Hello,

We sell robot kits to schools, clubs and hobbyists. We need a small two-wheeled camera robot chassis that drives about a room under remote control and shows what it sees. We expect to sell 1,500 a year. It is a cheap product, and cost matters at every step.

It must carry two things we stock. One is a single-board computer, 85 × 56 mm, with four M2.5 holes on 58 × 49 mm and a 40-pin header. The other is an uncased USB camera board, 66 × 36 mm, narrowing to 32 mm beside the lens. It has four microphones 21 mm apart and a 4.4 mm cable with a moulded USB-A plug. The microphones go below the lens and need guarding from fingers.

It runs on level indoor floors, at 0.4 m/s or more. Facing forward it must pass a 125 mm gap. It must also pass under furniture 190 mm high, whatever the camera's angle. Complete, it may weigh 550 g. The camera must look 80° to each side and 60° up and down with the wheels still, and carry 30 g of the user's own gear.

We want two hours on a charge at an average of 8 W, from a 3.7 V lithium supply, and charging with the robot on or off. One switch must stop all motion. Users add sensors with M3 screws, and want two 3.7 V outlets.

Our customers own wheels and brackets for the common hobby drive, so please keep its sizes: a 5.4 mm shaft with flats 3.7 mm apart, standing 8.6 mm out on both sides, and two M3 holes 17.5 mm apart, 20.5 mm behind the shaft. We are tired of scrapping whole drives over one stripped gear. Every gear must be replaceable with hand tools.

Regards

**Design reasoning**

**What the robot has to do**

I take 469 g complete and 499 g with the user's 30 g. Starting at 1 m/s² needs 0.499 × 1 = 0.5 N, or 7.5 mN m at each 60 mm wheel. Rolling drag, taken as 3 % of the 4.9 N weight, adds about 2 mN m. The hard limits are the 125 mm gap, the 190 mm height and the camera's travel.

**Standing, driving and not tipping**

1. *Two wheels and one rear castor.* A second castor in front would stop the robot pitching forward, but with four contacts on a stiff chassis a driven wheel can lift. Three always touch. The castor sits 62.5 mm behind the axle, and the battery lies towards the rear. I estimate the centre of mass 19 mm behind the axle and 51 mm up, so the castor lifts at 19/51 = 0.37 g. With 30 g on the head it lifts at about 0.3 g. Stalled drives can give 2 × 0.065/0.03/0.499 = 8.7 m/s², so the computer must ramp speed at 1 m/s².

2. *Right-angle drives.* An in-line drive needs a 25 mm motor behind an 18.8 mm gearbox. At the full 125 mm width, two of them leave 12 mm between the motors. The battery is 37 mm wide. Turned through a right angle, each drive takes 18.8 mm of width, and the pack lies between them.

3. *Ratio 47.4.* The stages are 26/8, 36/9, 28/17 and 31/14. On the 5 V rail the motor turns at 8,300 rpm, so the wheel makes 175 rpm and the robot 0.55 m/s. A ratio of 120 would give 0.22 m/s and fail. The drive is rated at 20 mN m and stalls at 65 mN m, against some 10 needed. Each spur pair adds up to 45 teeth, so two axes 11.15 mm apart carry all three pairs. At every mesh acetal meets nylon, which wears less than a plastic on itself. The large gear's bore is the exception: it idles on the acetal wheel shaft and relies on grease. The last mesh carries 65/7.75 = 8.4 N when stalled, about 27 MPa on a 2.1 mm face with a form factor of 0.3. Moist nylon yields at about 40 MPa, so one stall should not strip it; repeated stalls are to be tested.

4. *A gearbox that opens.* Two screws close the halves, and a strap hooks the motor on. The four moulded gears then lift out. The pinion is pressed on the motor's shaft.

**Three storeys from one plate**

5. *Layout.* The computer is 56 mm wide, and the plates that hold the drives stand 43 mm apart. So the battery gets the lower bay, the computer the bay above, and the head a third deck. All three decks are one part, 100 mm across with flats 85 mm apart. A full disc would reach 50 mm out and foul the wheels, whose inner faces are at 46 mm.

6. *Aluminium, 1.52 mm.* A deck holds about 8.5 cm³: 23 g in aluminium, 67 g in steel. Three steel decks would bring the robot to about 601 g, over the limit.

7. *Bay heights.* The gearbox nuts span up to 23.9 mm, so the lower standoffs are 25 mm. In the upper bay the servo plugs reach 36.7 mm above the deck, so two 20 mm standoffs are stacked.

8. *Drive mounting.* Each drive is bolted to a plate whose tabs stand in slots of the lower two decks. Its shoulders are drawn 0.04 mm proud at each end, for the decks to pinch. Laser cutting varies by about 0.1 mm, so the pinch isn't sure: plates and standoffs must be matched more closely, or the shoulders raised.

9. *Computer at 11.5°.* Turned so, two of its feet fall on openings the deck already has, a corner hole and a curved slot. Only two holes are added.

**A head on two small servos**

10. *Pan servo upside down.* Hung through the deck, its case would reach 14.4 mm into the upper bay and leave 5.4 mm over the driver board, whose plugs stand 16.5 mm high. Instead its horn is screwed to a base on the deck, and the case turns with the yoke. The cost is that the servo's plain bush carries the head: 30 g at 44 mm plus 30 g at 72 mm is 0.034 N m of tipping. I have no limit for the bush, so its wobble and wear under that load must be tested before release.

11. *Tilt.* One arm of the yoke holds the servo's horn in a fitted recess, and the other has a pin. The tilting parts weigh about 30 g. With 30 g more, all taken at the lens front, 0.06 × 9.81 × 0.043 = 0.025 N m, against 0.05 rated. Panning has no weight to lift. Its inertia of 2.1 × 10⁻⁴ kg m² at 100 rad/s² needs 0.021 N m.

**Power, and a cable that must turn**

12. *Supply.* Two 18650 cells of 3.0 Ah in parallel, good for 7.5 A each, give 3.7 V × 6.0 Ah = 22.2 Wh. A 5 V, 4 A converter feeds motors and servos, which draw 2 × 1.25 + 2 × 0.7 = 3.9 A stalled. A charger module feeds the computer separately with 1 A, against 0.8 A for computer, camera and wireless stick, so a starting motor does not pull that rail down. With the pack at 3.0 V and 90 % conversion, everything stalled plus one 2 A outlet draws 11 A, under the 12 A fuse. The other outlet sits on the pack itself, before that fuse and the switch, and brings the pack to 13 A, under its 15 A. The charger is fed from before the switch. The switch cuts the drives and disables the computer's rail.

13. *Cables.* The camera cable is tied to the yoke, lies in a slack turn on the top deck and is tied again at its edge. It plugs into a socket screwed to the bottom deck, so a pull does not reach the computer. A ribbon extension goes on from there.

**Making it**

- Decks and drive plates: laser-cut aluminium, black anodised. No tool is needed, and extra holes cost little.
- Gearbox halves, wheels, head base, yoke halves, cradle and microphone bar: moulded ABS, with 0.7° draft on most walls and 0.55° on many bores.
- Gears: moulded acetal and nylon. Powder printing would save the tools, but the crown's teeth are 0.29 mm wide at the tip, finer than it holds.
- Motor strap: moulded polycarbonate, which must spring over its hooks.
- Tyres: moulded rubber, stretched over a ridge on the rim.
- Driver board: FR4, etched and populated.
- Bought: motors and pinions, servos, castor, battery, charger, converter, standoffs, screws, plugs and ties.

**Putting it together**

1. Stand the pin in the inner gearbox half. Add crown gear, large gear, motor, small gear and output gear. Close and screw the box, hook on the strap, then fit plate and wheel.
2. On the bottom deck fit castor, battery with foam and ties, USB socket and standoffs. Stand the drives in their slots.
3. Screw the upper standoffs and the computer's spacers to the middle deck, then lower it onto the tabs and screw it down. Add computer, driver board and charger.
4. Screw the tilt servo to the cradle. Lay the left yoke half down, drop in pan servo and cradle, and close the right half.
5. Screw the horn to the head base and add the yoke. Drive the horn's centre screw from below, then bolt the base to the top deck.
6. Screw on the top deck, snap in the camera, tie its cable and plug it in.

To change a gear, unplug the motors and the leads to the bottom deck, take out the three screws under its standoffs and lift it off with the battery. The drives then come out of the middle deck.

**Check against the brief**

- 125 mm gap: met, 109 mm over the wheel screws. Panned fully aside, the lens stands 74 mm from the centreline.
- 190 mm height: met. The tilt axis is at 125 mm and the lens rim swings on 46 mm, so 171 mm at most.
- 550 g: met at an estimated 469 g, to be weighed.
- 0.4 m/s: met, 0.55 m/s unloaded and about 0.53 m/s against rolling drag.
- Looking round: met, 90° to each side and 70° up and down. Cable drag over that travel is to be tested.
- 30 g on the head: met for servo torque. There is no screw mount for it, only a 17.5 × 1.8 mm slot in the cradle for a strap. It lowers the tipping limit, so the speed ramp is essential. Without it, a hard stop or reversal can put the robot on its nose.
- Two hours at 8 W: met by calculation, to be tested. If the loads themselves draw 8 W, 90 % conversion leaves 22.2 × 0.9/8 = 2.5 h new and 2.0 h with a fifth of the capacity gone. Two 2.2 Ah cells of the same size would cost less, but give only 16.3 × 0.9/8 = 1.83 h.
- Stop switch and charging on or off: provided in the circuit, to be tested.
- Computer and camera: met. Four feet hold the computer; clips hold the camera, and a bar covers the microphones. Remote control and picture go by the wireless stick; their software, with the speed ramp, isn't in the model yet and has to be written and tried.
- Add-ons: met, with 25 M3 holes in each deck, some of them used, and two fused outlets.
- Drive pattern: met for the holes and the shaft. With 0.55° of draft the flats would close from 3.7 to 3.54 mm at the tips, so the shaft ends are moulded without draft, as the gear teeth are. The bores of our own wheels are parallel to match, with 0.12 mm of play. Both leave the mould less easily. The fit of customers' wheels is to be tested.
- Replaceable gears: met with a screwdriver and a nut spanner for the moulded gears. The motor's pinion needs a small puller, or a new motor.
- Low cost: not costed. Fourteen moulds for 1,500 robots a year are the main risk. Moulds and parts must be priced before any tool is ordered.

design.py (build123d, millimetres) builds the pieces and their assembly, and ends with product, the parts list, where each made piece names the folder of its shop programs. Its other words: bodies: what moves as one, the first standing still; joins: how the copies of a body hold; joints: a tree, each at 0 in the pose drawn; holds_by: the pair that keeps a setting, or hand, or load; stops: copies that meet at the end of a range; couples: gears, screws, belts and cables; rolls: how it runs on the floor; cables: drawn only; order: each copy with the way it comes from, and how far; show: about six seconds of the product at work; slack: loose by nature, but captive; along: threaded on before the wire is fixed; in_place: wound, tied or threaded where it sits; yearly: how many are made in a year; spec: the ratings, loads, sizes and flows of such a product; drives: what moves each axis; tools: tool points with their payload. Part 1 of 3:

FILE: design.py
"""Two-wheeled camera robot: three decks, two right-angle gear drives, a ball castor and a pan-tilt head."""

import math

from build123d import *


DRAFT, FINE_DRAFT = 0.7, 0.55  # degrees on the mouldings: walls; shafts and bores
LEAD_IN = 0.3

# Decks: +x is forward, +y is left
DECK_D, DECK_FLATS, SHEET = 100, 85, 1.52  # sheet of 0.06 inch
HOLE_M3 = 3.2
CENTRE_HOLE = 15
END_HOLE_X, INNER_HOLE_X, CORNER_HOLE = 46.5, 39.6, (33, 32.5)
HEAD_HOLES, HOLE_M2, HOLE_M25 = [(0, -15), (-20, 20)], 2.2, 2.7  # the head's base takes M2 screws
PAIRED_HOLES = [CORNER_HOLE, (-CORNER_HOLE[0], CORNER_HOLE[1]), (12.5, 32.5), (-12.5, 32.5), (16, 5.5),
                (8.3, 23.3), (8.3, 8.3), (-20, 7.8)]  # each on both sides
SINGLE_HOLES = [(END_HOLE_X, 0), (-END_HOLE_X, 0), (INNER_HOLE_X, 0), (-INNER_HOLE_X, 0), (30.5, 23), (31.5, -25), (16, 26.5),
                *[(x, -y) for x, y in HEAD_HOLES]]
WINDOW, WINDOW_AT, WINDOW_HOLE, WINDOW_HOLE_PITCH = (12, 23.5), (-31, -5), 2, 27.8
CROSS_AT, CROSS_ARMS = (16, 16), [(18, 5.5), (6, 15)]
SOCKET_SLOT, TIE_SLOT = (22.7, 0, 19.5), (-13, 10, 9.5)  # x, y, length
SLOT_W, SLOTS = 3.4, [(32.2, 10, 14.5), SOCKET_SLOT, TIE_SLOT, (-17, 0, 9.5)]
STRAP_SLOTS = [(38, 12.5, 3.5), (26.3, 7.6, 4)]  # y, length, width
ARC_R, ARC_W, ARC_FROM, ARC_SPAN = 45.5, 3.6, 9, 24
CUT_CORNER = 0.5

# Heights
WHEEL_D, AXLE_X = 60, 16
AXLE_Z = WHEEL_D / 2
LOWER_BAY, UPPER_STANDOFF, STANDOFF_AF, STANDOFF_THREAD = 25, 20, 4.7, 8  # a stock length for the lower bay, which clears the motors' nuts
BOTTOM_DECK = AXLE_Z - LOWER_BAY / 2  # each deck's upper face
MIDDLE_DECK = BOTTOM_DECK + LOWER_BAY + SHEET
TOP_DECK = MIDDLE_DECK + 2 * UPPER_STANDOFF + SHEET
REAR_STANDOFF_ANGLE, FRONT_STANDOFF_ANGLE, FRONT_STANDOFF_R = 151, -20.3, 45.8

# Motor plate
PLATE_W, PLATE_TAB, PLATE_TAB_H, TAB_PLAY, TAB_CHAMFER = 15, 5, 1.4, 0.15, 0.4
PLATE_PINCH = 0.04  # each shoulder stands proud of the standoffs, so that the decks spring on it
GEARBOX_Y = 23  # the gearbox's inner face

# Gearbox, TT pattern: the output shaft is z, the inner face z = 0, the motor lies at -x
BOX_FRONT, BOX_REAR, BOX_W, BOX_T, BOX_WALL, BOX_CORNER = 11.3, -26, 22.5, 18.8, 1.5, 4.5
BOX_MID = BOX_T / 2
MOUNT_X, MOUNT_PITCH, MOUNT_BOSS = -20.5, 17.5, 4.8
COLLAR_END, COLLAR_T, COLLAR_D = -37, 17.4, 22.3
HOOK_X, HOOK_L, HOOK_W, HOOK_H, HOOK_RAMP = -31.3, 2.4, 4.4, 2.2, (1.6, 2.1)
LUG_X, LUG_END, LUG_W, LUG_T, LUG_HOLE = 14.3, 17, 5.2, 2.8, 2.8
CASE_SCREWS, CASE_BOSS, CASE_SCREW_SEAT, CASE_COUNTERBORE = [(-22.9, 5.2), (-22.9, -5.2)], 3.8, 16.5, 3.5
CASE_PEGS, PEG_D, PEG_H = [(8.1, 8.1), (8.1, -8.1)], 1.5, 1.5
SHAFT_D, SHAFT_FLATS, SHAFT_OUT, SHAFT_BORE, RUNNING_PLAY = 5.4, 3.7, 8.6, 1.8, 0.2
SHAFT_ROOT, FLATS_FROM = 5.7, 0.5  # the shaft at its gear; the flats begin this far outside the box
SHAFT_BOSS, PIN_BOSS, PIN_CAP, PIN_CAP_H = 7.5, 4.2, 4, 2
PIN_D, PIN_L, PIN_Z = 2, 16, 3
MODULE, PRESSURE_ANGLE, DEDENDUM, TOOTH_THINNING, END_PLAY = 0.5, 20, 1.35, 0.08, 0.15
PIN_PLAY, MESH_ALLOWANCE, GEAR_ROOM = 0.15, 0.1, 19.4  # the axes stand closer by the allowance: under load the bores' play parts them
PINION_TEETH, CROWN_TEETH = 8, 26  # tooth counts
STAGES = [(9, 36, 0.3), (17, 28, 0.2), (14, 31, 0.2)]  # pinion, wheel, profile shift
PIN_X = MESH_ALLOWANCE - MODULE * sum(STAGES[0][:2]) / 2
CROWN_Z, CROWN_ROOT, CROWN_TIP, CROWN_R, CROWN_TOOTH = 5.5, 6.7, 7.8, (6.2, 7.1), (1.1, 0.29)
CROWN_PINION_TOP, CROWN_HUB = 10.6, 3.4
CROWN_SEAT, THRUST_RIB = CROWN_Z - 0.05, 1.2  # a rib under the mesh keeps the crown up to the pinion
LARGE_Z, SMALL_Z, OUTPUT_Z = (8.2, 10.2, 14.55), (12.6, 14.3, 17.15), (14.7, 16.8, 17.15)  # underside, wheel's top, top
GEAR_RATIO = CROWN_TEETH / PINION_TEETH * math.prod(wheel / pinion for pinion, wheel, _ in STAGES)
MOTOR_D, MOTOR_FLATS, MOTOR_CAN, MOTOR_L, MOTOR_BOSS, MOTOR_TAIL = 20.1, 15.1, 19.5, 25, 6.1, 8  # size 130
MOTOR_SHAFT, MOTOR_SHAFT_L, PINION_L, MOTOR_TAB = 2, 9, 4.5, (6.3, -8.6, -22.5)
STRAP_T, STRAP_W, STRAP_L, STRAP_MOUTH, STRAP_RING, STRAP_BEND = 1.2, 9.6, 22.7, COLLAR_T + 0.3, 15.5, 1.9
STRAP_END_W, STRAP_END_L, STRAP_END_T = 12.4, 8.5, 1.5
STRAP_DIMPLE, STRAP_DIMPLE_Z, DIMPLE_DEPTH = 3.6, (4, 11.8), 0.15
STRAP_CATCH = HOOK_X + HOOK_L / 2 - BOX_REAR + MOTOR_L
STRAP_EYE_W, STRAP_EYE_Z = HOOK_W + 0.4, (STRAP_CATCH, STRAP_CATCH - HOOK_L - 1)

# Wheel: its inner face is z = 0
WHEEL_W, WHEEL_Y, SEAT_PLAY = 8, 46, 0.12
RIM_R, RIM_BORE_R, RIM_MOUTH_R, RIDGE_R, RIDGE_W = 25.6, 23.7, 24.5, 27, 2.2
SPOKES, SPOKE_TURN, SPOKE_Z, SPOKE_FACE, SPOKE_W, SPOKE_SLOT, SPOKE_SLOT_R = 5, 25, 3.5, 6.7, (5.8, 5.2), 2.2, (11, 22.5)
HUB_D, HUB_POCKET, HUB_WALL, HUB_BOSS, HUB_BOSS_Z = 19.4, 15.8, 1.6, 8.6, -3.2
HUB_HOLE, HUB_HOLE_R, HUB_HOLE_TURN = 2.6, 6.3, 44
SPOKE_BLEND, SPOKE_EDGE = 1.3, 0.4
TYRE_RIBS, TREAD_GROOVE, TREAD_DEPTH, TYRE_EDGE, TYRE_STRETCH = 144, 0.5, 0.45, 0.7, 0.55

# Castor and battery
BALL_D, CASTOR_D, CASTOR_LIP, CASTOR_TOP = 10, 13.6, 15.4, 12.4
CELL_D, PACK_L, PACK_REAR, PACK_TAPE_T = 18.4, 69, -57.5, 2  # two 18650 cells with their protection
PACK_Z = BOTTOM_DECK + PACK_TAPE_T + CELL_D / 2
FUSE_L, FUSE_AT = 7.5, (-12, 23)  # on the pack's rear end
PACK_TAPE, PACK_TAPE_X = (22, 26), (-1, -28)
TIE_W, TIE_T, TIE_HEAD = 2.5, 1, (3.6, 5, 4.6)  # cable ties
REAR_TIE_X, REAR_TIE_WEB = -42.3, 15  # it passes the curved slots, this far to each side

# Camera's cable, and the extension that takes it to the computer
CABLE_D, USB_AT, USB_AXIS = 4.4, (28, -10.75), 5.5  # the plug's axis lies this high over the bottom deck
USB_SOCKET, USB_FLANGE = (15, 16, 9.2), (3.2, 5.5)  # length, width, height; the flange's reach past its screws, its height
USB_SCREW_X = (18, SOCKET_SLOT[0] + (SOCKET_SLOT[2] - SLOT_W) / 2)  # in the middle slot, one at its front end
ANGLE_PLUG, ANGLE_PLUG_DROP = (0.7, 3), 4  # its flat plug, from the jack's face
GUARD_WALL, GUARD_LIP = 0.7, 2  # edging of the top deck's window

# Boards: Raspberry Pi and HAT pattern, from the corner at the card slot and the power socket
PCB, COMPUTER, DRIVER, BOARD_CORNER = 1.6, (85, 56), (65, 56), 3
BOARD_HOLES, BOARD_HOLE = [(3.5, 3.5), (3.5, 52.5), (61.5, 3.5), (61.5, 52.5)], 2.75
COMPUTER_TURN, FOOT_H, STACK_H, CHARGER_H, SPACER_AF = -11.5, 6, 11, 10, 4.7
FOOT_SCREW = (6, 0.8, 4)  # wafer head across and high, length: it spans a slot and clears the gearbox
GPIO_AT, PITCH = (32.5, 52.5), 2.54
JACK_FRONT, NETWORK_Y, USB_Y, USB_Z, STICK_X = 85.8, 10.25, (29, 47), (3.9, 12.3), (4.5, 10.6)
CHARGER, CHARGER_HOLE_PITCH, CHARGER_MARGIN, CHARGER_PLUG_X = (36.3, 22.9), 17.8, 2.5, 6
CHARGER_PINS, CHARGER_PINS_X, CHARGER_LEGS_X = 8, 16.5, 31.4  # its pin row lies in line with the screw
BATTERY_SOCKET_AT, SWITCH_AT, SWITCH_TRAVEL = (13, 42), (4.5, 28), 3
PH_SOCKET_AT = (33.5, 15)  # to the charger
MOTOR_HEADERS, SERVO_HEADERS = [(42.5, 22), (52, 22)], [(12, 11), (12, 21.6)]
STRIP_H, SHROUD_H, SHROUD_WALL, PLUG_L, PLUG_KEY = 2.5, 9, 1, 14, 1.1  # keyed headers and their plugs
SPARE_PADS, PH_MOUTH, PH_AXIS, PLUG_GRIP = (4, 14), 6.25, 2.4, 0.04
CONVERTER, CONVERTER_AT, CONVERTER_PINS, POWER_PITCH = (40.6, 15.2), (39.5, 39), 36, 5

# Micro servo, SG90 pattern: the output is z, the ears' underside z = 0, the long end lies at -x
SERVO_X, SERVO_W, SERVO_Z = (-16.7, 6.1), 12.2, (-15.9, 6.8)
EAR_X, EAR_T, EAR_HOLES = (-21.45, 10.85), 2.5, (-19.2, 8.6)
SERVO_COLLAR, SERVO_TOP, SPLINE_D, SPLINE_TOP, SERVO_LEAD_Z = 11.6, 10.8, 4.8, 13.8, -11.9
HORN_HUB, HORN_Z, HORN_T = 7.2, 13.5, 1.5
CROSS_REACH, CROSS_SCREW_R, ARM_REACH, ARM_SCREW_R, ARM_TURN = 9.3, 7, 15, (6.5, 12.5), 173
ARM_HORN_W = (6.4, 5)  # at the hub and at the tip
PILOT_12, PILOT_17, PILOT_20, CLEAR_12, CLEAR_17, CLEAR_20 = 0.9, 1.35, 1.6, 1.4, 1.9, 2.2  # holes for thread-forming screws
HORN_BOSS, HORN_SCREW_DEPTH = 3.4, 4.8

# Head base
BASE, BASE_T, BASE_CORNER, BASE_HOLES, BASE_SEAT = (34, 36), 3, 2.5, (27.5, 29.5), 2
TOWER_D, TOWER_BORE, TOWER_H, TOWER_FLOOR, TOWER_FLOOR_T = 23, 19.8, 14.2, 6.8, 2.5
PAN_AT = tuple((a + b) / 2 for a, b in zip(*HEAD_HOLES))
BASE_TURN = math.degrees(math.atan2(HEAD_HOLES[0][1] - PAN_AT[1], HEAD_HOLES[0][0] - PAN_AT[0])
                         + math.atan2(BASE_HOLES[1], BASE_HOLES[0]))
PAN_ANGLE, PAN_TRAVEL, TILT_ANGLE, TILT_TRAVEL = -27, 180, 27, 140  # the microphone bar ends the tilt downward, the pan servo upward

# Yoke: x forward from the pan axis, y up from the pan servo's ears, z outward from the joint of the halves
YOKE_X, YOKE_LOW, YOKE_TOP, YOKE_HALF, YOKE_BEVEL = (-12, 22.5), -3.7, 4.7, 8.2, (17.5, -1.6)
SHELF_Y, SHELF_REAR = (5.5, 7.5), -10
YOKE_SCREWS = [(-9.1, 2.4), (19.6, 2.4)]
YOKE_PEGS, YOKE_NOTCH_X = [(-8.1, 5.7), (19, 5.7)], 21.2  # the notch clears the cradle's tongue
GUSSET_X, GUSSET_T, GUSSET_LOW = (-1, 13), 1.2, 2.5  # under the shelf
PIVOT, ARM_END_R, ARM_CREST = (30.4, 17.7), 5.3, (13.4, 23.3)
ARM_WINDOW = [(3, 8.3), (18.3, 8.3), (18.6, 14.4), (13.2, 15.6)]
RIGHT_ARM_Z, LEFT_ARM_Z = (11.1, 15.4), (18.5, 21)
ARM_FLARE, HORN_RECESS, HORN_PLAY = (10, 13), 17.8, 0.05  # where the flare ends, its z at the tail; the recess's length, its play at each flank
TRUNNION_D, TRUNNION_L = 4, 2.3
PIVOT_RING = (6, 0.6)  # outside the left arm: across and high
SADDLE_AT, SADDLE_SLOPE, SADDLE_L, SADDLE_T, SADDLE_Z, TIE_EYE = (7.3, 19.9), 23, 7, 1.6, 7, (3.6, 1.5)  # seat of the strain relief on the right arm's slope

# Cradle and camera: x to the left, y up the plate, z along the lens, from the tilt axis
CRADLE_W, CRADLE_Y, CRADLE_Z, CRADLE_CORNER = 36, (-5, 32.6), (6.2, 8), (3, 8)
CRADLE_SLOT, CRADLE_SLOT_Y = (17.5, 1.8), 30.4
CRADLE_PANEL, CRADLE_PANEL_Y = (15.5, 2.2), 27.6  # shallow recess under the slot
CLIP_Y, CLIP_T, CLIP_TIP, CLIP_BARB, CLIP_WINDOW = (8, 22.4), 1, 19, 0.6, 2.2
POST_W, POST_L, POST_END, CRADLE_LUG, CRADLE_LUG_R = 5.8, 4.4, -2.2, (16.2, 18), 4.5
NEST_D, NEST_BORE, REST_RIB, REST_RIB_Y = 5.6, 3.4, (8, 1.3), (4, 21)
CAMERA_Z, NECK = (14.7, 16.3), 16
CLIP_CATCH = CAMERA_Z[1] + 0.25
CAMERA_OUTLINE = [(0, -12.3), (33.2, -12.3), (33.2, 3.8), (25, 5.3), (22.5, 3.8), (20.3, 4.4), (19, 6.4), (NECK, 7.5),
                  (NECK, 18.3), (11, 18.3), (10.6, 24), (7.6, 24), (7, 23.2), (0, 23.2)]  # one side
LENS_Y, LENS_SCREW_X, LENS_FRONT = 12, 10.7, 41.4
LAMP_AT, CAMERA_PLUG_AT = (23.5, 2), (-21, -0.5)
CAMERA_RESISTORS = [*[(-13.5, 6 + 1.7 * k) for k in range(4)], *[(-8.3 + 1.3 * k, y) for k in range(3) for y in (1.1, -1.5)],
                    *[(5.5, 1.4 - 1.7 * k) for k in range(3)], (-11.5, 7.8), (1.8, -2)]
MIC_PITCH, MIC_Y, SLEEVE_D, SLEEVE_H = 21, -13.8, 6.8, 4.6
MIC_X = [MIC_PITCH * (k - 1.5) for k in range(4)]
CUP_D, CUP_STEP, CUP_H, CUP_TOP_T, SOUND_HOLE = (9.3, 8.9), 3, 6.8, 1.2, 3
CUP_BORE, CUP_RIB, CUP_GRIP = 7, 0.8, 6.65  # three ribs in each cup squeeze its sleeve
BAR_Y, BAR_H, BAR_WALL = (-16.3, -8.8), 3.4, 1.2
FLAPS, FLAP_H, FLAP_RIB = [(12, 29.3, -8.9, -2), (14.5, 24, -16.2, -20.3)], 2, (1, 3)  # x from, to; y from, to

# Strain relief: z runs along the cable from the middle of its groove
RELIEF_R, RELIEF_COLLAR, RELIEF_GROOVE, RELIEF_TAIL = 4.7, 5.4, (4, 2.7), 15  # radii of neck and collars; the groove's radius and width
RELIEF_SLEEVE, RELIEF_BEND, RELIEF_BEND_Z = 7, 23, -4  # the inner sleeve bends down to the camera
RELIEF_SKEW = 10  # its tail points behind the head

UP = (Align.CENTER, Align.CENTER, Align.MIN)
CUT = Mode.SUBTRACT


def polar(r, angle):
    return r * math.cos(math.radians(angle)), r * math.sin(math.radians(angle))


def drafted(sketch, z0, z1, draft=DRAFT, mode=Mode.ADD):
    """Extrudes the sketch from z0 to z1; it narrows on the way by the draft."""
    for face in sketch.faces():
        body = extrude(face if face.normal_at().Z > 0 else -face, abs(z1 - z0), taper=draft, mode=Mode.PRIVATE)
        add((body if z1 > z0 else body.mirror(Plane.XY)).moved(Location((0, 0, z0))), mode=mode)


def outline(points, corner=0):
    with BuildSketch(mode=Mode.PRIVATE) as shape:
        Polygon(*points, align=None)
        if corner:
            fillet(shape.vertices(), corner)
    return shape.sketch


def pad(x, y, z, draft=0, corner=0, mode=Mode.ADD):
    """A rectangular pad or pocket; x, y and z are each (from, to)."""
    (x0, x1), (y0, y1) = sorted(x), sorted(y)
    drafted(outline([(x0, y0), (x1, y0), (x1, y1), (x0, y1)], corner), *z, draft, mode)


def boss(places, d, z, draft=0, mode=Mode.ADD):
    """Round bosses or holes along z, d across at z[0]."""
    with BuildSketch(mode=Mode.PRIVATE) as rounds:
        with Locations(*places):
            Circle(d / 2)
    drafted(rounds.sketch, *z, draft, mode)


def lead_in(places, d, z, way):
    """Chamfers the mouths, at z, of holes that run on along way (1 or -1)."""
    boss(places, d + 2 * LEAD_IN, (z, z + way * (LEAD_IN + 0.1)), 45, CUT)


def turned(profile, at=(0, 0), mode=Mode.ADD):
    """Revolves a profile of (r, z) about z."""
    with BuildSketch(Plane.XZ, mode=Mode.PRIVATE) as section:
        Polygon(*profile, align=None)
    add(revolve(section.sketch, Axis.Z, mode=Mode.PRIVATE).moved(Location((*at, 0))), mode=mode)


def about(middle, width):
    return middle - width / 2, middle + width / 2


def both_sides(places):
    return sorted({(x, side * y) for x, y in places for side in (1, -1)})


def flatted(d, flats):
    with BuildSketch(mode=Mode.PRIVATE) as shape:
        Circle(d / 2)
        Rectangle(d + 1, flats, mode=Mode.INTERSECT)
    return shape.sketch


def hexagon(af, turn=30):
    with BuildSketch(mode=Mode.PRIVATE) as shape:
        RegularPolygon(af / 2, 6, major_radius=False, rotation=turn)
    return shape.sketch


def teeth(count, shift, first, addendum=1.0):
    """An involute wheel with one tooth at the angle first."""
    alpha, pitch_r = math.radians(PRESSURE_ANGLE), MODULE * count / 2
    base, tip, root = pitch_r * math.cos(alpha), pitch_r + MODULE * (addendum + shift), pitch_r - MODULE * (DEDENDUM - shift)
    thickness = MODULE * (math.pi / 2 + 2 * shift * math.tan(alpha)) - TOOTH_THINNING
    start = max(base, root)

    def flank(r, k, side):
        roll = math.acos(min(1, base / r))
        half = thickness / 2 / pitch_r + math.tan(alpha) - alpha - math.tan(roll) + roll
        return polar(r, first + 360 * k / count + side * math.degrees(half))

    edges = []
    for k in range(count):
        for side in (-1, 1):
            edges.append(Edge.make_three_point_arc(*(flank(r, k, side) for r in (start, (start + tip) / 2, tip))))
            if root < start:
                edges.append(Edge.make_line(flank(root, k, side), flank(start, k, side)))
        edges += [Edge.make_line(flank(tip, k, -1), flank(tip, k, 1)), Edge.make_line(flank(root, k, 1), flank(root, k + 1, -1))]
    return Face(Wire(edges))


# Chassis

def make_deck():
    key_y = GEARBOX_Y - SHEET / 2
    keys = [(AXLE_X + MOUNT_X + side * (PLATE_W - PLATE_TAB) / 2, key_y) for side in (1, -1)]
    with BuildPart() as deck:
        with BuildSketch() as plate:
            Circle(DECK_D / 2)
            Rectangle(DECK_D + 1, DECK_FLATS, mode=Mode.INTERSECT)
            fillet(plate.vertices().filter_by(lambda v: abs(v.Y) > 1), 3)
            Circle(CENTRE_HOLE / 2, mode=CUT)
            with Locations(*both_sides(PAIRED_HOLES), *SINGLE_HOLES):
                Circle(HOLE_M3 / 2, mode=CUT)
            with Locations(*HEAD_HOLES):
                Circle(HOLE_M2 / 2, mode=CUT)
            with Locations(*[tuple(spot(ON_COMPUTER, *at)[:2]) for at in BOARD_HOLES[2:]]):  # the computer's front feet
                Circle(HOLE_M25 / 2, mode=CUT)
            with Locations(WINDOW_AT):
                RectangleRounded(*WINDOW, CUT_CORNER, mode=CUT)
                with GridLocations(0, WINDOW_HOLE_PITCH, 1, 2):
                    Circle(WINDOW_HOLE / 2, mode=CUT)
            with Locations(*both_sides([CROSS_AT])):
                for arm in CROSS_ARMS:
                    RectangleRounded(*arm, CUT_CORNER, mode=CUT)
            for x, y, length in SLOTS:
                with Locations(*both_sides([(x, y)])):
                    SlotOverall(length, SLOT_W, mode=CUT)
            for y, length, width in STRAP_SLOTS:
                with Locations(*both_sides([(0, y)])):
                    RectangleRounded(length, width, CUT_CORNER, mode=CUT)
            with Locations(*both_sides(keys)):  # the motor plates' tabs
                Rectangle(PLATE_TAB + TAB_PLAY, SHEET + TAB_PLAY, mode=CUT)
            for start in (ARC_FROM, -ARC_FROM - ARC_SPAN, 180 + ARC_FROM, 180 - ARC_FROM - ARC_SPAN):
                SlotArc(Edge.make_circle(ARC_R, start_angle=start, end_angle=start + ARC_SPAN), ARC_W, mode=CUT)
        extrude(amount=SHEET)
    return deck.part


def make_motor_plate():
    tip, shoulder = LOWER_BAY / 2 + PLATE_TAB_H, LOWER_BAY / 2 + PLATE_PINCH
    with BuildPart() as plate:
        with BuildSketch() as blank:
            Rectangle(PLATE_W, 2 * tip)
            with GridLocations(0, 2 * tip, 1, 2):  # the shoulders between the tabs bear on the decks
                Rectangle(PLATE_W - 2 * PLATE_TAB, 2 * (tip - shoulder), mode=CUT)
            chamfer(blank.vertices().group_by(Axis.Y)[0] + blank.vertices().group_by(Axis.Y)[-1], TAB_CHAMFER)
            with GridLocations(0, MOUNT_PITCH, 1, 2):
                Circle(HOLE_M3 / 2, mode=CUT)
        extrude(amount=SHEET)
    return plate.part


# Gear drive

def motor_section(d, flats, x, mode):
    """A flat-sided round along the motor's axis."""
    add(extrude(Plane.YZ.offset(x[0]) * flatted(d, flats), x[1] - x[0], mode=Mode.PRIVATE).moved(Location((0, 0, BOX_MID))), mode=mode)


def gearbox_room():
    x, y = (BOX_REAR + BOX_WALL, BOX_FRONT - BOX_WALL), about(0, BOX_W - 2 * BOX_WALL)
    with BuildSketch(mode=Mode.PRIVATE) as room:
        add(outline([(x[0], y[0]), (x[1], y[0]), (x[1], y[1]), (x[0], y[1])]))
        with Locations(*both_sides([(MOUNT_X, MOUNT_PITCH / 2)])):
            Circle(MOUNT_BOSS / 2, mode=CUT)
        with Locations(*CASE_SCREWS, *CASE_PEGS):
            Circle(CASE_BOSS / 2, mode=CUT)
    return room.faces().sort_by(SortBy.AREA)[-1]


def gearbox_half(face):
    """What both halves share, from the joint to the broad face at z = face."""
    way = math.copysign(1, face - BOX_MID)
    with BuildSketch(mode=Mode.PRIVATE) as plan:
        with Locations(((BOX_FRONT + BOX_REAR) / 2, 0)):
            Rectangle(BOX_FRONT - BOX_REAR, BOX_W)
        fillet(plan.vertices().group_by(Axis.X)[-1], BOX_CORNER)
    with BuildPart(mode=Mode.PRIVATE) as half:
        motor_section(COLLAR_D, COLLAR_T, (COLLAR_END - 1, BOX_REAR + 1), Mode.ADD)
        pad((COLLAR_END, 0), about(0, 2 * BOX_W), (BOX_MID, face), DRAFT, mode=Mode.INTERSECT)
        drafted(plan.sketch, BOX_MID, face)
        chamfer(half.faces().sort_by(Axis.Z)[-1 if way > 0 else 0].edges().filter_by(lambda e: e.center().X > BOX_REAR + 1), 0.4)
        pad((BOX_FRONT - 1, LUG_END), about(0, LUG_W), (BOX_MID, BOX_MID + way * LUG_T / 2), corner=0.8)
        collar_face = BOX_MID + way * COLLAR_T / 2
        with BuildSketch(Plane.XZ):  # hook for the strap, with a ramp at its rear
            (rear, front), top = about(HOOK_X, HOOK_L), collar_face + way * HOOK_H
            section = [(rear, collar_face), (front, collar_face), (front, top), (rear + HOOK_RAMP[0], top), (rear, top - way * HOOK_RAMP[1])]
            Polygon(*section[::int(way)], align=None)
        extrude(amount=HOOK_W / 2, both=True)
        drafted(gearbox_room(), BOX_MID, face - way * BOX_WALL, mode=CUT)
        boss([(0, 0)], GEAR_ROOM, (BOX_MID, BOX_MID + way * (LARGE_Z[1] - LARGE_Z[0])), DRAFT, CUT)  # clears the large gear
        with BuildPart(mode=CUT):  # the motor's seat
            motor_section(MOTOR_D + 0.1, MOTOR_FLATS + 0.1, (COLLAR_END - 2, BOX_REAR + 1), Mode.ADD)
            pad((COLLAR_END - 3, BOX_REAR + 0.05), about(0, 2 * BOX_W), (BOX_MID, face), DRAFT, mode=Mode.INTERSECT)
        with Locations(Location((BOX_REAR, 0, BOX_MID), (0, 90, 0))):
            Cylinder(MOTOR_BOSS / 2 + 0.05, 4 * BOX_WALL, mode=CUT)
        boss([(LUG_X, 0)], LUG_HOLE, (BOX_MID, face), mode=CUT)
        boss(both_sides([(MOUNT_X, MOUNT_PITCH / 2)]), HOLE_M3 + 0.05, (BOX_MID, face), FINE_DRAFT, CUT)
    return half.part


def make_gearbox_inner():
    with BuildPart() as half:
        add(gearbox_half(0))
        boss([(0, 0)], SHAFT_BOSS + 0.15, (BOX_WALL, LARGE_Z[0] - END_PLAY), DRAFT)
        boss([(PIN_X, 0)], PIN_BOSS, (BOX_WALL, CROWN_SEAT), DRAFT)
        pad((PIN_X - CROWN_R[1], PIN_X), about(0, THRUST_RIB), (BOX_WALL, CROWN_SEAT), DRAFT)
        boss([(0, 0)], SHAFT_D + RUNNING_PLAY, (0, BOX_MID), -FINE_DRAFT, CUT)
        boss([(PIN_X, 0)], PIN_D, (PIN_Z, BOX_MID), mode=CUT)
        lead_in([(0, 0)], SHAFT_ROOT, LARGE_Z[0] - END_PLAY, -1)
        lead_in([(PIN_X, 0)], PIN_D, CROWN_SEAT, -1)
        boss(CASE_SCREWS, PILOT_17 + 0.05, (BOX_MID, BOX_WALL + 1), FINE_DRAFT, CUT)
        boss(CASE_PEGS, PEG_D + 0.1, (BOX_MID, BOX_MID - PEG_H - 0.5), mode=CUT)
        lead_in(CASE_PEGS, PEG_D + 0.1, BOX_MID, -1)
    return half.part


def make_gearbox_outer():
    with BuildPart() as half:
        add(gearbox_half(BOX_T))
        boss([(PIN_X, 0)], PIN_CAP, (BOX_T, BOX_T + PIN_CAP_H), DRAFT)
        boss(CASE_PEGS, PEG_D, (BOX_MID, BOX_MID - PEG_H), 3)
        boss([(0, 0)], SHAFT_D + RUNNING_PLAY, (BOX_MID, BOX_T), mode=CUT)
        boss([(PIN_X, 0)], PIN_D + 0.05, (BOX_MID, PIN_Z + PIN_L + 0.2), mode=CUT)
        lead_in([(0, 0)], SHAFT_D + RUNNING_PLAY, BOX_T - BOX_WALL, 1)
        lead_in([(PIN_X, 0)], PIN_D, BOX_T - BOX_WALL, 1)
        boss(CASE_SCREWS, CASE_BOSS + 0.8, (BOX_T - BOX_WALL, OUTPUT_Z[0] + 1), DRAFT)  # under the screws' heads
        boss(CASE_SCREWS, CLEAR_17 + 0.1, (BOX_MID, CASE_SCREW_SEAT), FINE_DRAFT, CUT)
        boss(CASE_SCREWS, CASE_COUNTERBORE, (BOX_T, CASE_SCREW_SEAT), DRAFT, CUT)
    return half.part


def make_crown_gear():
    count, _, shift = STAGES[0]
    with BuildPart() as gear:
        boss([(0, 0)], 2 * CROWN_R[1] + 0.1, (CROWN_Z, CROWN_ROOT))
        with BuildSketch(Plane.YZ.offset(CROWN_R[0]), mode=Mode.PRIVATE) as tooth:
            root, tip = (width / 2 for width in CROWN_TOOTH)
            Polygon((-root, CROWN_ROOT), (root, CROWN_ROOT), (tip, CROWN_TIP), (-tip, CROWN_TIP), align=None)
        face_tooth = extrude(tooth.sketch, CROWN_R[1] - CROWN_R[0], mode=Mode.PRIVATE)
        with PolarLocations(0, CROWN_TEETH):
            add(face_tooth)
        drafted(teeth(count, shift, 180 / count, 0.85), CROWN_ROOT, CROWN_PINION_TOP, 0)
        boss([(0, 0)], CROWN_HUB, (CROWN_PINION_TOP, SMALL_Z[0] - END_PLAY))
        boss([(0, 0)], PIN_D + PIN_PLAY, (0, BOX_T), mode=CUT)
        lead_in([(0, 0)], PIN_D + PIN_PLAY, CROWN_Z, 1)
    return gear.part


def make_large_gear():
    with BuildPart() as gear:
        drafted(teeth(STAGES[0][1], -STAGES[0][2], 180), *LARGE_Z[:2], 0)
        drafted(teeth(STAGES[1][0], STAGES[1][2], 180), *LARGE_Z[1:], 0)
        boss([(0, 0)], SHAFT_ROOT + RUNNING_PLAY, (0, BOX_T), mode=CUT)
        lead_in([(0, 0)], SHAFT_ROOT + 0.05, LARGE_Z[2], -1)
    return gear.part


def make_small_gear():
    with BuildPart() as gear:
        drafted(teeth(STAGES[1][1], -STAGES[1][2], 180 / STAGES[1][1]), *SMALL_Z[:2], 0)
        drafted(teeth(STAGES[2][0], STAGES[2][2], 180 / STAGES[2][0], 0.95), *SMALL_Z[1:], 0)
        boss([(0, 0)], PIN_D + PIN_PLAY, (0, BOX_T), mode=CUT)
        lead_in([(0, 0)], PIN_D + PIN_PLAY, SMALL_Z[0], 1)
    return gear.part


def make_output_gear():
    with BuildPart() as gear:
        drafted(teeth(STAGES[2][1], -STAGES[2][2], 180), *OUTPUT_Z[:2], 0)
        boss([(0, 0)], SHAFT_BOSS, OUTPUT_Z[1:])
        boss([(0, 0)], SHAFT_ROOT, (OUTPUT_Z[0], -FLATS_FROM), FINE_DRAFT)
        boss([(0, 0)], SHAFT_D + 0.05, (OUTPUT_Z[2], BOX_T + FLATS_FROM), FINE_DRAFT)
        ends = [(-FLATS_FROM, -SHAFT_OUT), (BOX_T + FLATS_FROM, BOX_T + SHAFT_OUT)]
        for root, tip in ends:  # TT wheel shaft
            drafted(flatted(SHAFT_D, SHAFT_FLATS), root, tip, 0)  # no draft: customers' wheels fit its whole length
        chamfer(gear.edges().group_by(Axis.Z)[0] + gear.edges().group_by(Axis.Z)[-1], 0.3)
        for _, tip in ends:
            boss([(0, 0)], SHAFT_BORE, (tip, BOX_MID), FINE_DRAFT, CUT)
    return gear.part


def strap_room():
    with BuildPart(mode=Mode.PRIVATE) as room:
        pad(about(0, 2 * STRAP_W), about(0, STRAP_MOUTH), (STRAP_L, 0), DRAFT)
        fillet(room.edges().filter_by(Axis.X).group_by(Axis.Z)[0], STRAP_BEND - STRAP_T)
    return room.part


def make_motor_strap():
    """The back lies on z = 0 behind the motor, the legs rise along it."""
    with BuildPart() as strap:
        pad(about(0, STRAP_W), about(0, STRAP_MOUTH + 2 * STRAP_T), (STRAP_L, -STRAP_T), DRAFT)
        fillet(strap.edges().filter_by(Axis.X).group_by(Axis.Z)[0], STRAP_BEND)
        pad(about(0, STRAP_END_W), about(0, STRAP_MOUTH + 2 * STRAP_END_T), (STRAP_L, STRAP_L - STRAP_END_L), DRAFT)
        add(strap_room(), mode=CUT)
        boss([(0, 0)], STRAP_RING, (0, -STRAP_T))
        boss([(0, 0)], MOTOR_TAIL + 0.3, (0, -STRAP_T), mode=CUT)
        pad(about(0, STRAP_EYE_W), about(0, 2 * STRAP_MOUTH), STRAP_EYE_Z, mode=CUT)
        for z in STRAP_DIMPLE_Z:
            floor = STRAP_MOUTH / 2 + STRAP_T - (STRAP_L - z) * math.tan(math.radians(DRAFT)) - DIMPLE_DEPTH
            with Locations(*[Location((0, side * floor, z), (-90 * side, 0, 0)) for side in (1, -1)]):
                Cylinder(STRAP_DIMPLE / 2, STRAP_T, align=UP, mode=CUT)
    return strap.part


def make_wheel():
    ridge = about(WHEEL_W / 2, RIDGE_W)
    seat = GEARBOX_Y + BOX_T + SHAFT_OUT - WHEEL_Y
    with BuildSketch() as windows:
        Circle(RIM_MOUTH_R)
        Circle(HUB_D / 2, mode=CUT)
        with PolarLocations(0, SPOKES, SPOKE_TURN):
            Polygon((HUB_D / 2 - 1, -SPOKE_W[0] / 2), (RIM_R, -SPOKE_W[1] / 2), (RIM_R, SPOKE_W[1] / 2), (HUB_D / 2 - 1, SPOKE_W[0] / 2), align=None, mode=CUT)
        fillet(windows.vertices(), SPOKE_BLEND)
    with BuildSketch() as slots:
        with PolarLocations(sum(SPOKE_SLOT_R) / 2, SPOKES, SPOKE_TURN):
            SlotOverall(SPOKE_SLOT_R[1] - SPOKE_SLOT_R[0], SPOKE_SLOT)
    with BuildPart() as wheel:
        boss([(0, 0)], 2 * RIM_R - 0.2, (SPOKE_Z, SPOKE_FACE))
        drafted(windows.sketch, SPOKE_Z, SPOKE_FACE, -2, CUT)
        fillet([edge for wire in wheel.faces().sort_by(Axis.Z)[-1].inner_wires() for edge in wire.edges()], SPOKE_EDGE)
        drafted(slots.sketch, SPOKE_FACE, SPOKE_Z, 2, CUT)
        turned([(RIM_MOUTH_R, 0), (RIM_R - 0.03, 0), (RIM_R, ridge[0]), (RIDGE_R - 0.3, ridge[0]), (RIDGE_R, SPOKE_Z), (RIDGE_R - 0.03, ridge[1] - 0.3),
                (RIDGE_R - 0.3, ridge[1]), (RIM_R, ridge[1]), (RIM_R - 0.03, WHEEL_W), (RIM_BORE_R + 0.4, WHEEL_W), (RIM_BORE_R, SPOKE_Z)])
        boss([(0, 0)], HUB_POCKET, (SPOKE_Z, SPOKE_FACE - HUB_WALL), 2, CUT)
        boss([(0, 0)], HUB_BOSS, (SPOKE_FACE - HUB_WALL, HUB_BOSS_Z), DRAFT)
        drafted(flatted(SHAFT_D + SEAT_PLAY, SHAFT_FLATS + SEAT_PLAY), HUB_BOSS_Z, seat, 0, CUT)  # TT wheel shaft, parallel
        drafted(flatted(SHAFT_D + 0.7, SHAFT_FLATS + 0.7), HUB_BOSS_Z, HUB_BOSS_Z + 0.4, 40, CUT)
        boss([(0, 0)], 2.4, (seat, WHEEL_W), mode=CUT)
        boss([polar(HUB_HOLE_R, HUB_HOLE_TURN + turn) for turn in (0, 180)], HUB_HOLE, (SPOKE_Z, WHEEL_W), mode=CUT)
    return wheel.part


def make_tyre():
    bore, tread, groove = RIM_R - TYRE_STRETCH, WHEEL_D / 2, about(WHEEL_W / 2, RIDGE_W)
    with BuildPart() as tyre:
        turned([(bore, 0), (tread, 0), (tread, WHEEL_W), (bore, WHEEL_W), (bore, groove[1]), (RIDGE_R - TYRE_STRETCH, groove[1]),
                (RIDGE_R - TYRE_STRETCH, groove[0]), (bore, groove[0])])
        fillet(tyre.edges().filter_by(GeomType.CIRCLE).group_by(SortBy.RADIUS)[-1], TYRE_EDGE)
        with BuildSketch(Plane.XY.offset(-1)):
            with PolarLocations(tread, TYRE_RIBS, 180 / TYRE_RIBS):
                Rectangle(2 * TREAD_DEPTH, TREAD_GROOVE)
        extrude(amount=WHEEL_W + 2, mode=CUT, clean=False)
    return tyre.part


# Head

def make_head_base():
    with BuildPart() as base:
        pad(about(0, BASE[0]), about(0, BASE[1]), (0, BASE_T), 2, BASE_CORNER)
        boss([(0, 0)], TOWER_D, (BASE_T, TOWER_H), 1)
        fillet(base.edges().filter_by(GeomType.CIRCLE).filter_by(lambda e: abs(e.radius - TOWER_D / 2) < 0.01), 1)
        boss([(0, 0)], TOWER_BORE + 0.25, (TOWER_H, TOWER_FLOOR), 1, CUT)
        boss([(0, 0)], TOWER_BORE - 0.5, (0, TOWER_FLOOR - TOWER_FLOOR_T), 1, CUT)
        boss([(0, 0)], 4.8, (0, TOWER_FLOOR), mode=CUT)  # for the horn's screw
        horn_screws = [polar(CROSS_SCREW_R, 90 * k) for k in range(4)]
        boss(horn_screws, HORN_BOSS, (TOWER_FLOOR - TOWER_FLOOR_T, TOWER_FLOOR - HORN_SCREW_DEPTH), DRAFT)
        boss(horn_screws, PILOT_17, (0, TOWER_FLOOR), mode=CUT)
        boss([polar(CROSS_SCREW_R - 0.3, 45 + 90 * k) for k in range(4)], 4.4, (TOWER_FLOOR, TOWER_FLOOR + 1.2), 5)  # clock the horn
        corners = [(x * BASE_HOLES[0] / 2, y * BASE_HOLES[1] / 2) for x in (1, -1) for y in (1, -1)]
        boss(corners, CLEAR_20, (0, BASE_T), mode=CUT)
        boss(corners, 4.2, (BASE_SEAT, BASE_T), mode=CUT)
    return base.part


def yoke_half(arm_z, screw_hole):
    """The box that grips the pan servo, the shelf, and the arm between arm_z."""
    (rear, front), (under, over), inner = YOKE_X, SHELF_Y, arm_z[0]
    px, py = PIVOT
    with BuildSketch(mode=Mode.PRIVATE) as arm:
        with BuildLine():
            Polyline((px, py + ARM_END_R), ARM_CREST, (SHELF_REAR, over), (SHELF_REAR, under), (front, under), (front, py - ARM_END_R - 2.5))
            RadiusArc((front, py - ARM_END_R - 2.5), (front + 2.5, py - ARM_END_R), 2.5)
            Line((front + 2.5, py - ARM_END_R), (px, py - ARM_END_R))
            ThreePointArc((px, py - ARM_END_R), (px + ARM_END_R, py), (px, py + ARM_END_R))
        make_face()
    with BuildPart(mode=Mode.PRIVATE) as half:
        drafted(outline([(rear, YOKE_LOW), (YOKE_BEVEL[0], YOKE_LOW), (front, YOKE_BEVEL[1]), (front, over), (SHELF_REAR, over),
                         (SHELF_REAR, under), (rear, under - 0.5)]), inner, 0)
        pad((rear - 5, front + 5), (YOKE_LOW - 5, under), (inner, YOKE_HALF), DRAFT, mode=CUT)
        for x in GUSSET_X:
            pad(about(x, GUSSET_T), (GUSSET_LOW, under + 0.5), (YOKE_HALF, RIGHT_ARM_Z[0] - 0.3), DRAFT)
        pad((YOKE_NOTCH_X, front + 5), (YOKE_TOP, over + 5), (0, SERVO_W / 2 + 0.1), DRAFT, mode=CUT)
        pocket, groove = ((-SERVO_X[1] - 0.15, 0.15 - SERVO_X[0]), (YOKE_LOW - 5, over + 5)), ((rear - 5, front + 5), (-EAR_T - 0.1, 0.1))
        for room in (pocket, groove):  # for the servo's case and its ears, each with a lead-in
            pad(*room, (0, SERVO_W / 2), DRAFT, mode=CUT)
            pad(*[(low - LEAD_IN, high + LEAD_IN) for low, high in room], (0, LEAD_IN + 0.1), 45, mode=CUT)
        pad((YOKE_BEVEL[0] + 0.8, front + 5), (YOKE_LOW - 5, -1), (0, SERVO_W / 2), DRAFT, mode=CUT)
        drafted(arm.sketch, *arm_z)
        drafted(outline(ARM_WINDOW, 0.8), arm_z[1], inner, mode=CUT)
        boss(YOKE_SCREWS, screw_hole + 0.1, (0, YOKE_HALF), FINE_DRAFT, CUT)
    return half.part


def make_yoke_right():
    inner, outer = RIGHT_ARM_Z
    horn = Location((*PIVOT, 0), ARM_TURN)
    wide, taper = ARM_HORN_W[0] / 2 + HORN_PLAY, (ARM_HORN_W[0] - ARM_HORN_W[1]) / (2 * ARM_REACH - ARM_HORN_W[1])
    narrow = (wide - taper * HORN_RECESS) / (1 - taper)
    recess = horn * wrapped([(0, 0, wide), (HORN_RECESS - narrow, 0, narrow)], 0)  # its flanks fit the horn's, and carry the torque
    with BuildPart() as half:
        add(yoke_half(RIGHT_ARM_Z, CLEAR_20))
        with BuildSketch(Plane.XZ):  # the arm thins toward its tail
            Polygon((ARM_FLARE[0], outer), (SHELF_REAR - 1, outer), (SHELF_REAR - 1, ARM_FLARE[1]), align=None)
        extrude(amount=-30, mode=CUT)
        drafted(recess, HORN_Z, outer, -DRAFT, CUT)
        drafted(recess, outer - LEAD_IN, outer, -45, CUT)
        boss([PIVOT], HORN_HUB + 0.6, (outer, HORN_Z), DRAFT, CUT)
        boss([PIVOT], HORN_HUB + 0.25, (HORN_Z, inner), DRAFT, CUT)
        boss([(horn * Pos(r, 0)).position for r in ARM_SCREW_R], PILOT_12, (inner, outer), mode=CUT)
        with BuildSketch(mode=Mode.PRIVATE) as ledge:  # saddle for the strain relief, and the eye for its tie
            Rectangle(SADDLE_L, SADDLE_T, align=(Align.CENTER, Align.MAX))
        with BuildSketch(mode=Mode.PRIVATE) as eye:
            with Locations((-(outer - inner) / 2 * math.tan(math.radians(RELIEF_SKEW)), -SADDLE_T)):
                Rectangle(*TIE_EYE, align=(Align.CENTER, Align.MAX))
        for z in (SADDLE_Z, outer - 0.6):
            drafted(SADDLE * ledge.sketch, inner, z)
        drafted(SADDLE * eye.sketch, inner, outer, -DRAFT, CUT)
        boss(YOKE_PEGS, PEG_D + 0.1, (0, PEG_H + 0.5), mode=CUT)
        lead_in(YOKE_PEGS, PEG_D + 0.1, 0, 1)
    return half.part


def make_yoke_left():
    inner = LEFT_ARM_Z[0]
    with BuildPart() as half:
        add(yoke_half(LEFT_ARM_Z, PILOT_20))
        r, tip = TRUNNION_D / 2, inner - TRUNNION_L
        turned([(0, inner), (r, inner), (r, tip + 0.3), (r - 0.3, tip), (0, tip)], PIVOT)
        boss([PIVOT], PIVOT_RING[0], (LEFT_ARM_Z[1], LEFT_ARM_Z[1] + PIVOT_RING[1]), 5)
        boss([PIVOT], TRUNNION_D - 2, (LEFT_ARM_Z[1] + PIVOT_RING[1], inner - 0.5), 2, CUT)
        boss(YOKE_PEGS, PEG_D, (0, -PEG_H), 3)
        mirror(about=Plane.XY, mode=Mode.REPLACE)
    return half.part


def make_cradle():
    (back, front), (low, high), edge = CRADLE_Z, CRADLE_Y, CRADLE_W / 2
    posts = [about(-x + math.copysign(0.1, -x), POST_L) for x in EAR_HOLES]
    with BuildPart() as cradle:
        with BuildSketch(Plane.XY.offset(back)) as plate:
            with Locations((0, (low + high) / 2)):
                Rectangle(CRADLE_W, high - low)
            fillet(plate.vertices().group_by(Axis.Y)[-1], CRADLE_CORNER[1])
            fillet(plate.vertices().group_by(Axis.Y)[0].sort_by(Axis.X)[0], CRADLE_CORNER[0])
            with Locations((POST_W / 2, (low + posts[1][0]) / 2)):  # tongue for the lower post
                Rectangle(POST_W, low - posts[1][0])
            with Locations((0, CRADLE_SLOT_Y)):
                SlotOverall(*CRADLE_SLOT, mode=CUT)
        extrude(amount=front - back)
        pad(about(0, CRADLE_PANEL[0]), about(CRADLE_PANEL_Y, CRADLE_PANEL[1]), (front, front - DIMPLE_DEPTH), corner=0.6, mode=CUT)
        for y in posts:  # carry the tilt servo's ears
            pad((0, POST_W), y, (back, POST_END), DRAFT)
        with BuildPart():  # lug for the yoke's trunnion
            with BuildSketch(Plane.YZ.offset(CRADLE_LUG[0])):
                Circle(CRADLE_LUG_R)
                Polygon((-CRADLE_LUG_R, 0), (CRADLE_LUG_R, 0), (-low, back), (low, back), align=None)
            extrude(amount=CRADLE_LUG[1] - CRADLE_LUG[0])
            pad(CRADLE_LUG, about(0, 20), (back, -CRADLE_LUG_R - 1), DRAFT, mode=Mode.INTERSECT)
        with Locations(Location((sum(CRADLE_LUG) / 2, 0, 0), (0, 90, 0))):
            Cylinder((TRUNNION_D + RUNNING_PLAY) / 2, 3, mode=CUT)
        with Locations(Location((CRADLE_LUG[1], 0, 0), (0, -90, 0))):
            Cone((TRUNNION_D + RUNNING_PLAY) / 2 + LEAD_IN, TRUNNION_D / 2, LEAD_IN + RUNNING_PLAY / 2, align=UP, mode=CUT)
        with Locations(*[Location((POST_W / 2, -x, 0), (0, 90, 0)) for x in EAR_HOLES]):
            Cylinder(PILOT_20 / 2, POST_W + 1, mode=CUT)
        for side in (1, -1):
            face = NECK + 0.1
            with BuildPart():  # clip for the camera's neck
                with BuildSketch(Plane.XZ):
                    section = [(face + 0.1, front), (face + CLIP_T + 0.25, front), (face + CLIP_T, CLIP_TIP), (face + 0.2, CLIP_TIP),
                               (face - CLIP_BARB, CLIP_CATCH + 0.5), (face - CLIP_BARB, CLIP_CATCH), (face, CLIP_CATCH)]
                    Polygon(*[(side * x, z) for x, z in section][::side], align=None)
                extrude(amount=-high)
                pad(about(0, 2 * CRADLE_W), CLIP_Y, (front, CLIP_TIP), DRAFT, mode=Mode.INTERSECT)
            pad((side * (face + 0.1), side * (face + 0.1 - CLIP_WINDOW)), (CLIP_Y[0] - 0.3, CLIP_Y[1] + 0.3), (back, front), mode=CUT)
        nests = [(side * LENS_SCREW_X, LENS_Y) for side in (1, -1)]  # take the heads of the lens holder's screws
        boss(nests, NEST_D, (front, CAMERA_Z[0]), DRAFT)
        boss(nests, NEST_BORE, (CAMERA_Z[0], front), DRAFT, CUT)
        for y in REST_RIB_Y:
            pad(about(0, REST_RIB[0]), about(y, REST_RIB[1]), (front, CAMERA_Z[0]), DRAFT)
    return cradle.part


def make_microphone_bar():
    cups = [(x, 0) for x in MIC_X]
    bar_y = [y - MIC_Y for y in BAR_Y]
    with BuildPart() as bar:
        pad((MIC_X[0], MIC_X[-1]), bar_y, (0, BAR_H), 2)
        for x0, x1, y0, y1 in FLAPS:
            for side in (1, -1):
                y = (y0 - MIC_Y, y1 - MIC_Y)
                pad((side * x0, side * x1), y, (0, FLAP_H))
                for x in (x0, x1 - FLAP_RIB[0]):
                    pad((side * x, side * (x + FLAP_RIB[0])), y, (0, FLAP_RIB[1]))
        boss(cups, CUP_D[0], (0, CUP_STEP), 1)
        boss(cups, CUP_D[1], (CUP_STEP, CUP_H), DRAFT)
        fillet(bar.edges().group_by(Axis.Z)[-1], 0.4)
        for left, right in zip(MIC_X, MIC_X[1:]):
            pad((left + CUP_D[0] / 2 + 0.3, right - CUP_D[0] / 2 - 0.3), (bar_y[0] + BAR_WALL, bar_y[1] - BAR_WALL), (0, BAR_H - BAR_WALL), 2, mode=CUT)
        boss(cups, CUP_BORE, (0, CUP_H - CUP_TOP_T), FINE_DRAFT, CUT)
        ribs = [Vector(cup) + polar((CUP_GRIP + CUP_RIB) / 2, 90 + 120 * k) for cup in cups for k in range(3)]
        boss(ribs, CUP_RIB, (0, CUP_H - CUP_TOP_T))
        boss(cups, SOUND_HOLE, (0, CUP_H), mode=CUT)
        boss(cups, CUP_BORE + LEAD_IN, (0, 2 * LEAD_IN), 35, CUT)
    return bar.part


def make_driver_board():
    with BuildPart() as board:
        pad((0, DRIVER[0]), (0, DRIVER[1]), (0, PCB), corner=BOARD_CORNER)
        boss(BOARD_HOLES, BOARD_HOLE, (0, PCB), mode=CUT)
        boss([(BATTERY_SOCKET_AT[0], y) for y in about(BATTERY_SOCKET_AT[1], POWER_PITCH)], 1.9, (0, PCB), mode=CUT)  # XT30 pins
    return board.part

# Bought: fasteners

PAN_HEADS = {1.2: (2.3, 1), 1.7: (3.2, 1.41), 2: (3.8, 1.66), 2.2: (4.2, 1.83), "M2": (4, 1.6), "M2.5": (5, 2.1), "M3": (5.6, 2.4)}


def screw(size, length):
    """A pan head screw with a cross recess: metric, or thread-forming with a point."""
    metric = isinstance(size, str)
    r, (head, high) = float(size[1:] if metric else size) / 2, PAN_HEADS[size]
    tip = [(0.76 * r, -length), (r, 0.24 * r - length)] if metric else [(0.2 * r, -length), (r, 1.6 * r - length)]
    with BuildPart() as part:
        turned([(0, -length), *tip, (r, 0), (head / 2, 0), (head / 2, high), (0, high)])
        fillet(part.edges().group_by(Axis.Z)[-1], 0.55 * high)
        for arm in ((0.55 * head, 0.13 * head), (0.13 * head, 0.55 * head)):
            pad(about(0, arm[0]), about(0, arm[1]), (high, 0.45 * high), mode=CUT)
    return part.part


def make_wafer_screw():
    head, high, length = FOOT_SCREW
    with BuildPart() as part:
        turned([(0, -length), (0.95, -length), (1.25, 0.3 - length), (1.25, 0), (head / 2, 0), (head / 2, high), (0, high)])
        fillet(part.edges().group_by(Axis.Z)[-1], 0.3)
        for arm in ((2.2, 0.5), (0.5, 2.2)):
            pad(about(0, arm[0]), about(0, arm[1]), (high, 0.1), mode=CUT)
    return part.part


def hex_post(af, length, thread, depth, stud=0):
    """A nut, spacer or standoff: tapped from the top, with a stud or a second thread below."""
    with BuildPart() as part:
        extrude(hexagon(af), length)
        turned([(0, 0), (af / 2, 0), (0.6 * af, 0.06 * af), (0.6 * af, length - 0.06 * af), (af / 2, length), (0, length)], mode=Mode.INTERSECT)
        boss([(0, 0)], thread, (length, length - depth), mode=CUT)
        if stud:
            turned([(0, 0), (thread / 2, 0), (thread / 2, 0.3 - stud), (thread / 2 - 0.3, -stud), (0, -stud)])
        else:
            boss([(0, 0)], thread, (0, depth), mode=CUT)
    return part.part


def make_gear_pin():
    with BuildPart() as pin:
        Cylinder(PIN_D / 2, PIN_L, align=UP)
        chamfer(pin.edges().filter_by(GeomType.CIRCLE), 0.2)
    return pin.part


# Bought: motor, castor, battery

def make_motor_can():
    with BuildPart() as can:
        drafted(flatted(MOTOR_D, MOTOR_FLATS), 0, -MOTOR_CAN, 0)
        fillet(can.edges().group_by(Axis.Z)[-1], 0.9)
        boss([(0, 0)], MOTOR_BOSS, (0, 1.5))
        boss([(0, 0)], MOTOR_SHAFT + 0.06, (1.5, -MOTOR_CAN), mode=CUT)
        for side in (1, -1):  # notches that the end cap keys into
            pad((side * 9, side * 11), about(0, 3), (-MOTOR_CAN, 2.5 - MOTOR_CAN), mode=CUT)
            with Locations(Location((side * MOTOR_D / 2, 0, -3), (0, 90, 0))):  # vent
                Cylinder(1, 3, mode=CUT)
            for edge in (1, -1):  # lanced tabs that hold the magnets
                flat = (side * (MOTOR_FLATS / 2 - 0.3), side * MOTOR_FLATS)
                pad((edge * 4.1, edge * 4.4), flat, (-7.5, -14), mode=CUT)
                for z in (-7.5, -13.7):
                    pad((edge * 2, edge * 4.4), flat, (z, z - 0.3), mode=CUT)
    return can.part


def make_motor_cap():
    x, y, z = MOTOR_TAB
    with BuildPart() as cap:
        drafted(flatted(MOTOR_D - 1, MOTOR_FLATS - 0.2), -MOTOR_CAN, -MOTOR_L, 0)
        fillet(cap.edges().group_by(Axis.Z)[0], 1.5)
        boss([(0, 0)], MOTOR_TAIL, (-MOTOR_L, -MOTOR_L - 1.6))
        boss([(0, 0)], MOTOR_SHAFT + 0.06, (-MOTOR_CAN, -MOTOR_L - 2), mode=CUT)
        for side in (1, -1):
            pad(about(side * x, 0.5), (y, y + 2.5), about(z, 2))  # solder tag
            pad((side * 9.05, side * 9.9), about(0, 2.9), (2.4 - MOTOR_CAN, 1.5 - MOTOR_L))  # tongue in the can's notch, with a groove
            pad((side * 9.3, side * 11), about(0, 1.4), (1 - MOTOR_CAN, -MOTOR_L), mode=CUT)
    return cap.part


def make_motor_shaft():
    with BuildPart() as shaft:
        boss([(0, 0)], MOTOR_SHAFT, (MOTOR_SHAFT_L, -MOTOR_L - 2.6))
        chamfer(shaft.edges().filter_by(GeomType.CIRCLE), 0.2)
    return shaft.part


def make_motor_pinion():
    with BuildPart() as pinion:
        drafted(teeth(PINION_TEETH, 0.3, 180 / PINION_TEETH, 0.8), 0, PINION_L, 0)
        boss([(0, 0)], MOTOR_SHAFT - 0.05, (0, PINION_L), mode=CUT)
    return pinion.part


def make_castor_cup():
    with BuildPart() as cup:
        turned([(0, 2.6), (CASTOR_LIP / 2, 2.6), (CASTOR_LIP / 2, 4), (CASTOR_D / 2 + 0.3, 4.8), (CASTOR_D / 2, CASTOR_TOP), (0, CASTOR_TOP)])
        fillet(cup.edges().group_by(Axis.Z)[-1], 1.5)
        with Locations((0, 0, BALL_D / 2 - 0.05)):
            Sphere(BALL_D / 2 + 0.08, mode=CUT)
        boss([(0, 0)], 3, (CASTOR_TOP, CASTOR_TOP - 1.6), mode=CUT)
    return cup.part


def make_castor_stem():
    with BuildPart() as stem:
        drafted(hexagon(STANDOFF_AF), CASTOR_TOP, BOTTOM_DECK - SHEET, 0)
        boss([(0, 0)], 3, (CASTOR_TOP - 1.6, BOTTOM_DECK + 3.5))
    return stem.part


def make_castor_ball():
    with BuildPart() as ball:
        Sphere(BALL_D / 2)
    return ball.part


def make_battery():
    with BuildPart() as pack:
        boss([(0, side * CELL_D / 2) for side in (1, -1)], CELL_D - 0.02, (0, PACK_L))
        fillet(pack.edges().filter_by(GeomType.CIRCLE), 1.5)
        pad(about(0, 9), about(0, CELL_D), (0.6, PACK_L - 0.6))  # the sleeve between the cells
    return pack.part


def make_battery_tape():
    with BuildPart() as tape:
        pad(about(0, PACK_TAPE[0]), about(0, PACK_TAPE[1]), (0, PACK_TAPE_T + 1))
        with Locations(*[Location((0, side * CELL_D / 2, PACK_TAPE_T + CELL_D / 2), (0, 90, 0)) for side in (1, -1)]):
            Cylinder(CELL_D / 2, 30, mode=CUT)
    return tape.part


# Bought: ties and edging

def wrapped(rounds, out):
    """The outline of a band that runs anticlockwise round circles (x, y, r), out from them."""
    spans = list(zip(rounds, rounds[1:] + rounds[:1]))
    normals = [math.degrees(math.atan2(b[1] - a[1], b[0] - a[0]) - math.acos((a[2] - b[2]) / math.dist(a[:2], b[:2]))) for a, b in spans]

    def on(circle, angle):
        return Vector(circle[:2]) + polar(circle[2] + out, angle)

    edges = []
    for k, (a, b) in enumerate(spans):
        before, after = normals[k - 1], normals[k]
        if a[2] + out:
            edges.append(Edge.make_three_point_arc(on(a, before), on(a, before + (after - before) % 360 / 2), on(a, after)))
        edges.append(Edge.make_line(on(a, after), on(b, after)))
    return Face(Wire(edges))


def cable_tie(web, under, rounds):
    """Drawn tight under a web (from, to) whose underside is y = under, and over the rounds; its head hangs below, the tail is cut off."""
    path = [(web[0], under, 0), (web[1], under, 0), *rounds]
    with BuildPart() as tie:
        drafted(wrapped(path, TIE_T), *about(0, TIE_W), 0)
        drafted(wrapped(path, 0), *about(0, TIE_W), 0, CUT)
        pad((web[0] + 0.3, web[0] + 0.3 + TIE_HEAD[0]), (under, under - TIE_HEAD[1]), about(0, TIE_HEAD[2]), corner=0.5)
    return tie.part


def pack_tie(web):
    return cable_tie((-web, web), -SHEET, [(side * CELL_D / 2, PACK_Z - BOTTOM_DECK, CELL_D / 2) for side in (1, -1)])


def make_relief_tie():
    skew = math.radians(RELIEF_SKEW)
    inner, outer = ((z - RIGHT_ARM_Z[0] + side * TIE_W / 2 * math.sin(skew)) / math.cos(skew) for z, side in ((SADDLE_Z, -1), (RIGHT_ARM_Z[1], 1)))
    return cable_tie((inner, outer), -RELIEF_COLLAR - SADDLE_T, [(outer, -RELIEF_COLLAR, 0), (0, 0, RELIEF_GROOVE[0])])


def make_deck_tie():
    return cable_tie(about(0, DECK_WEB[1] - DECK_WEB[0]), -SHEET, [(0, CABLE_D / 2, CABLE_D / 2)])
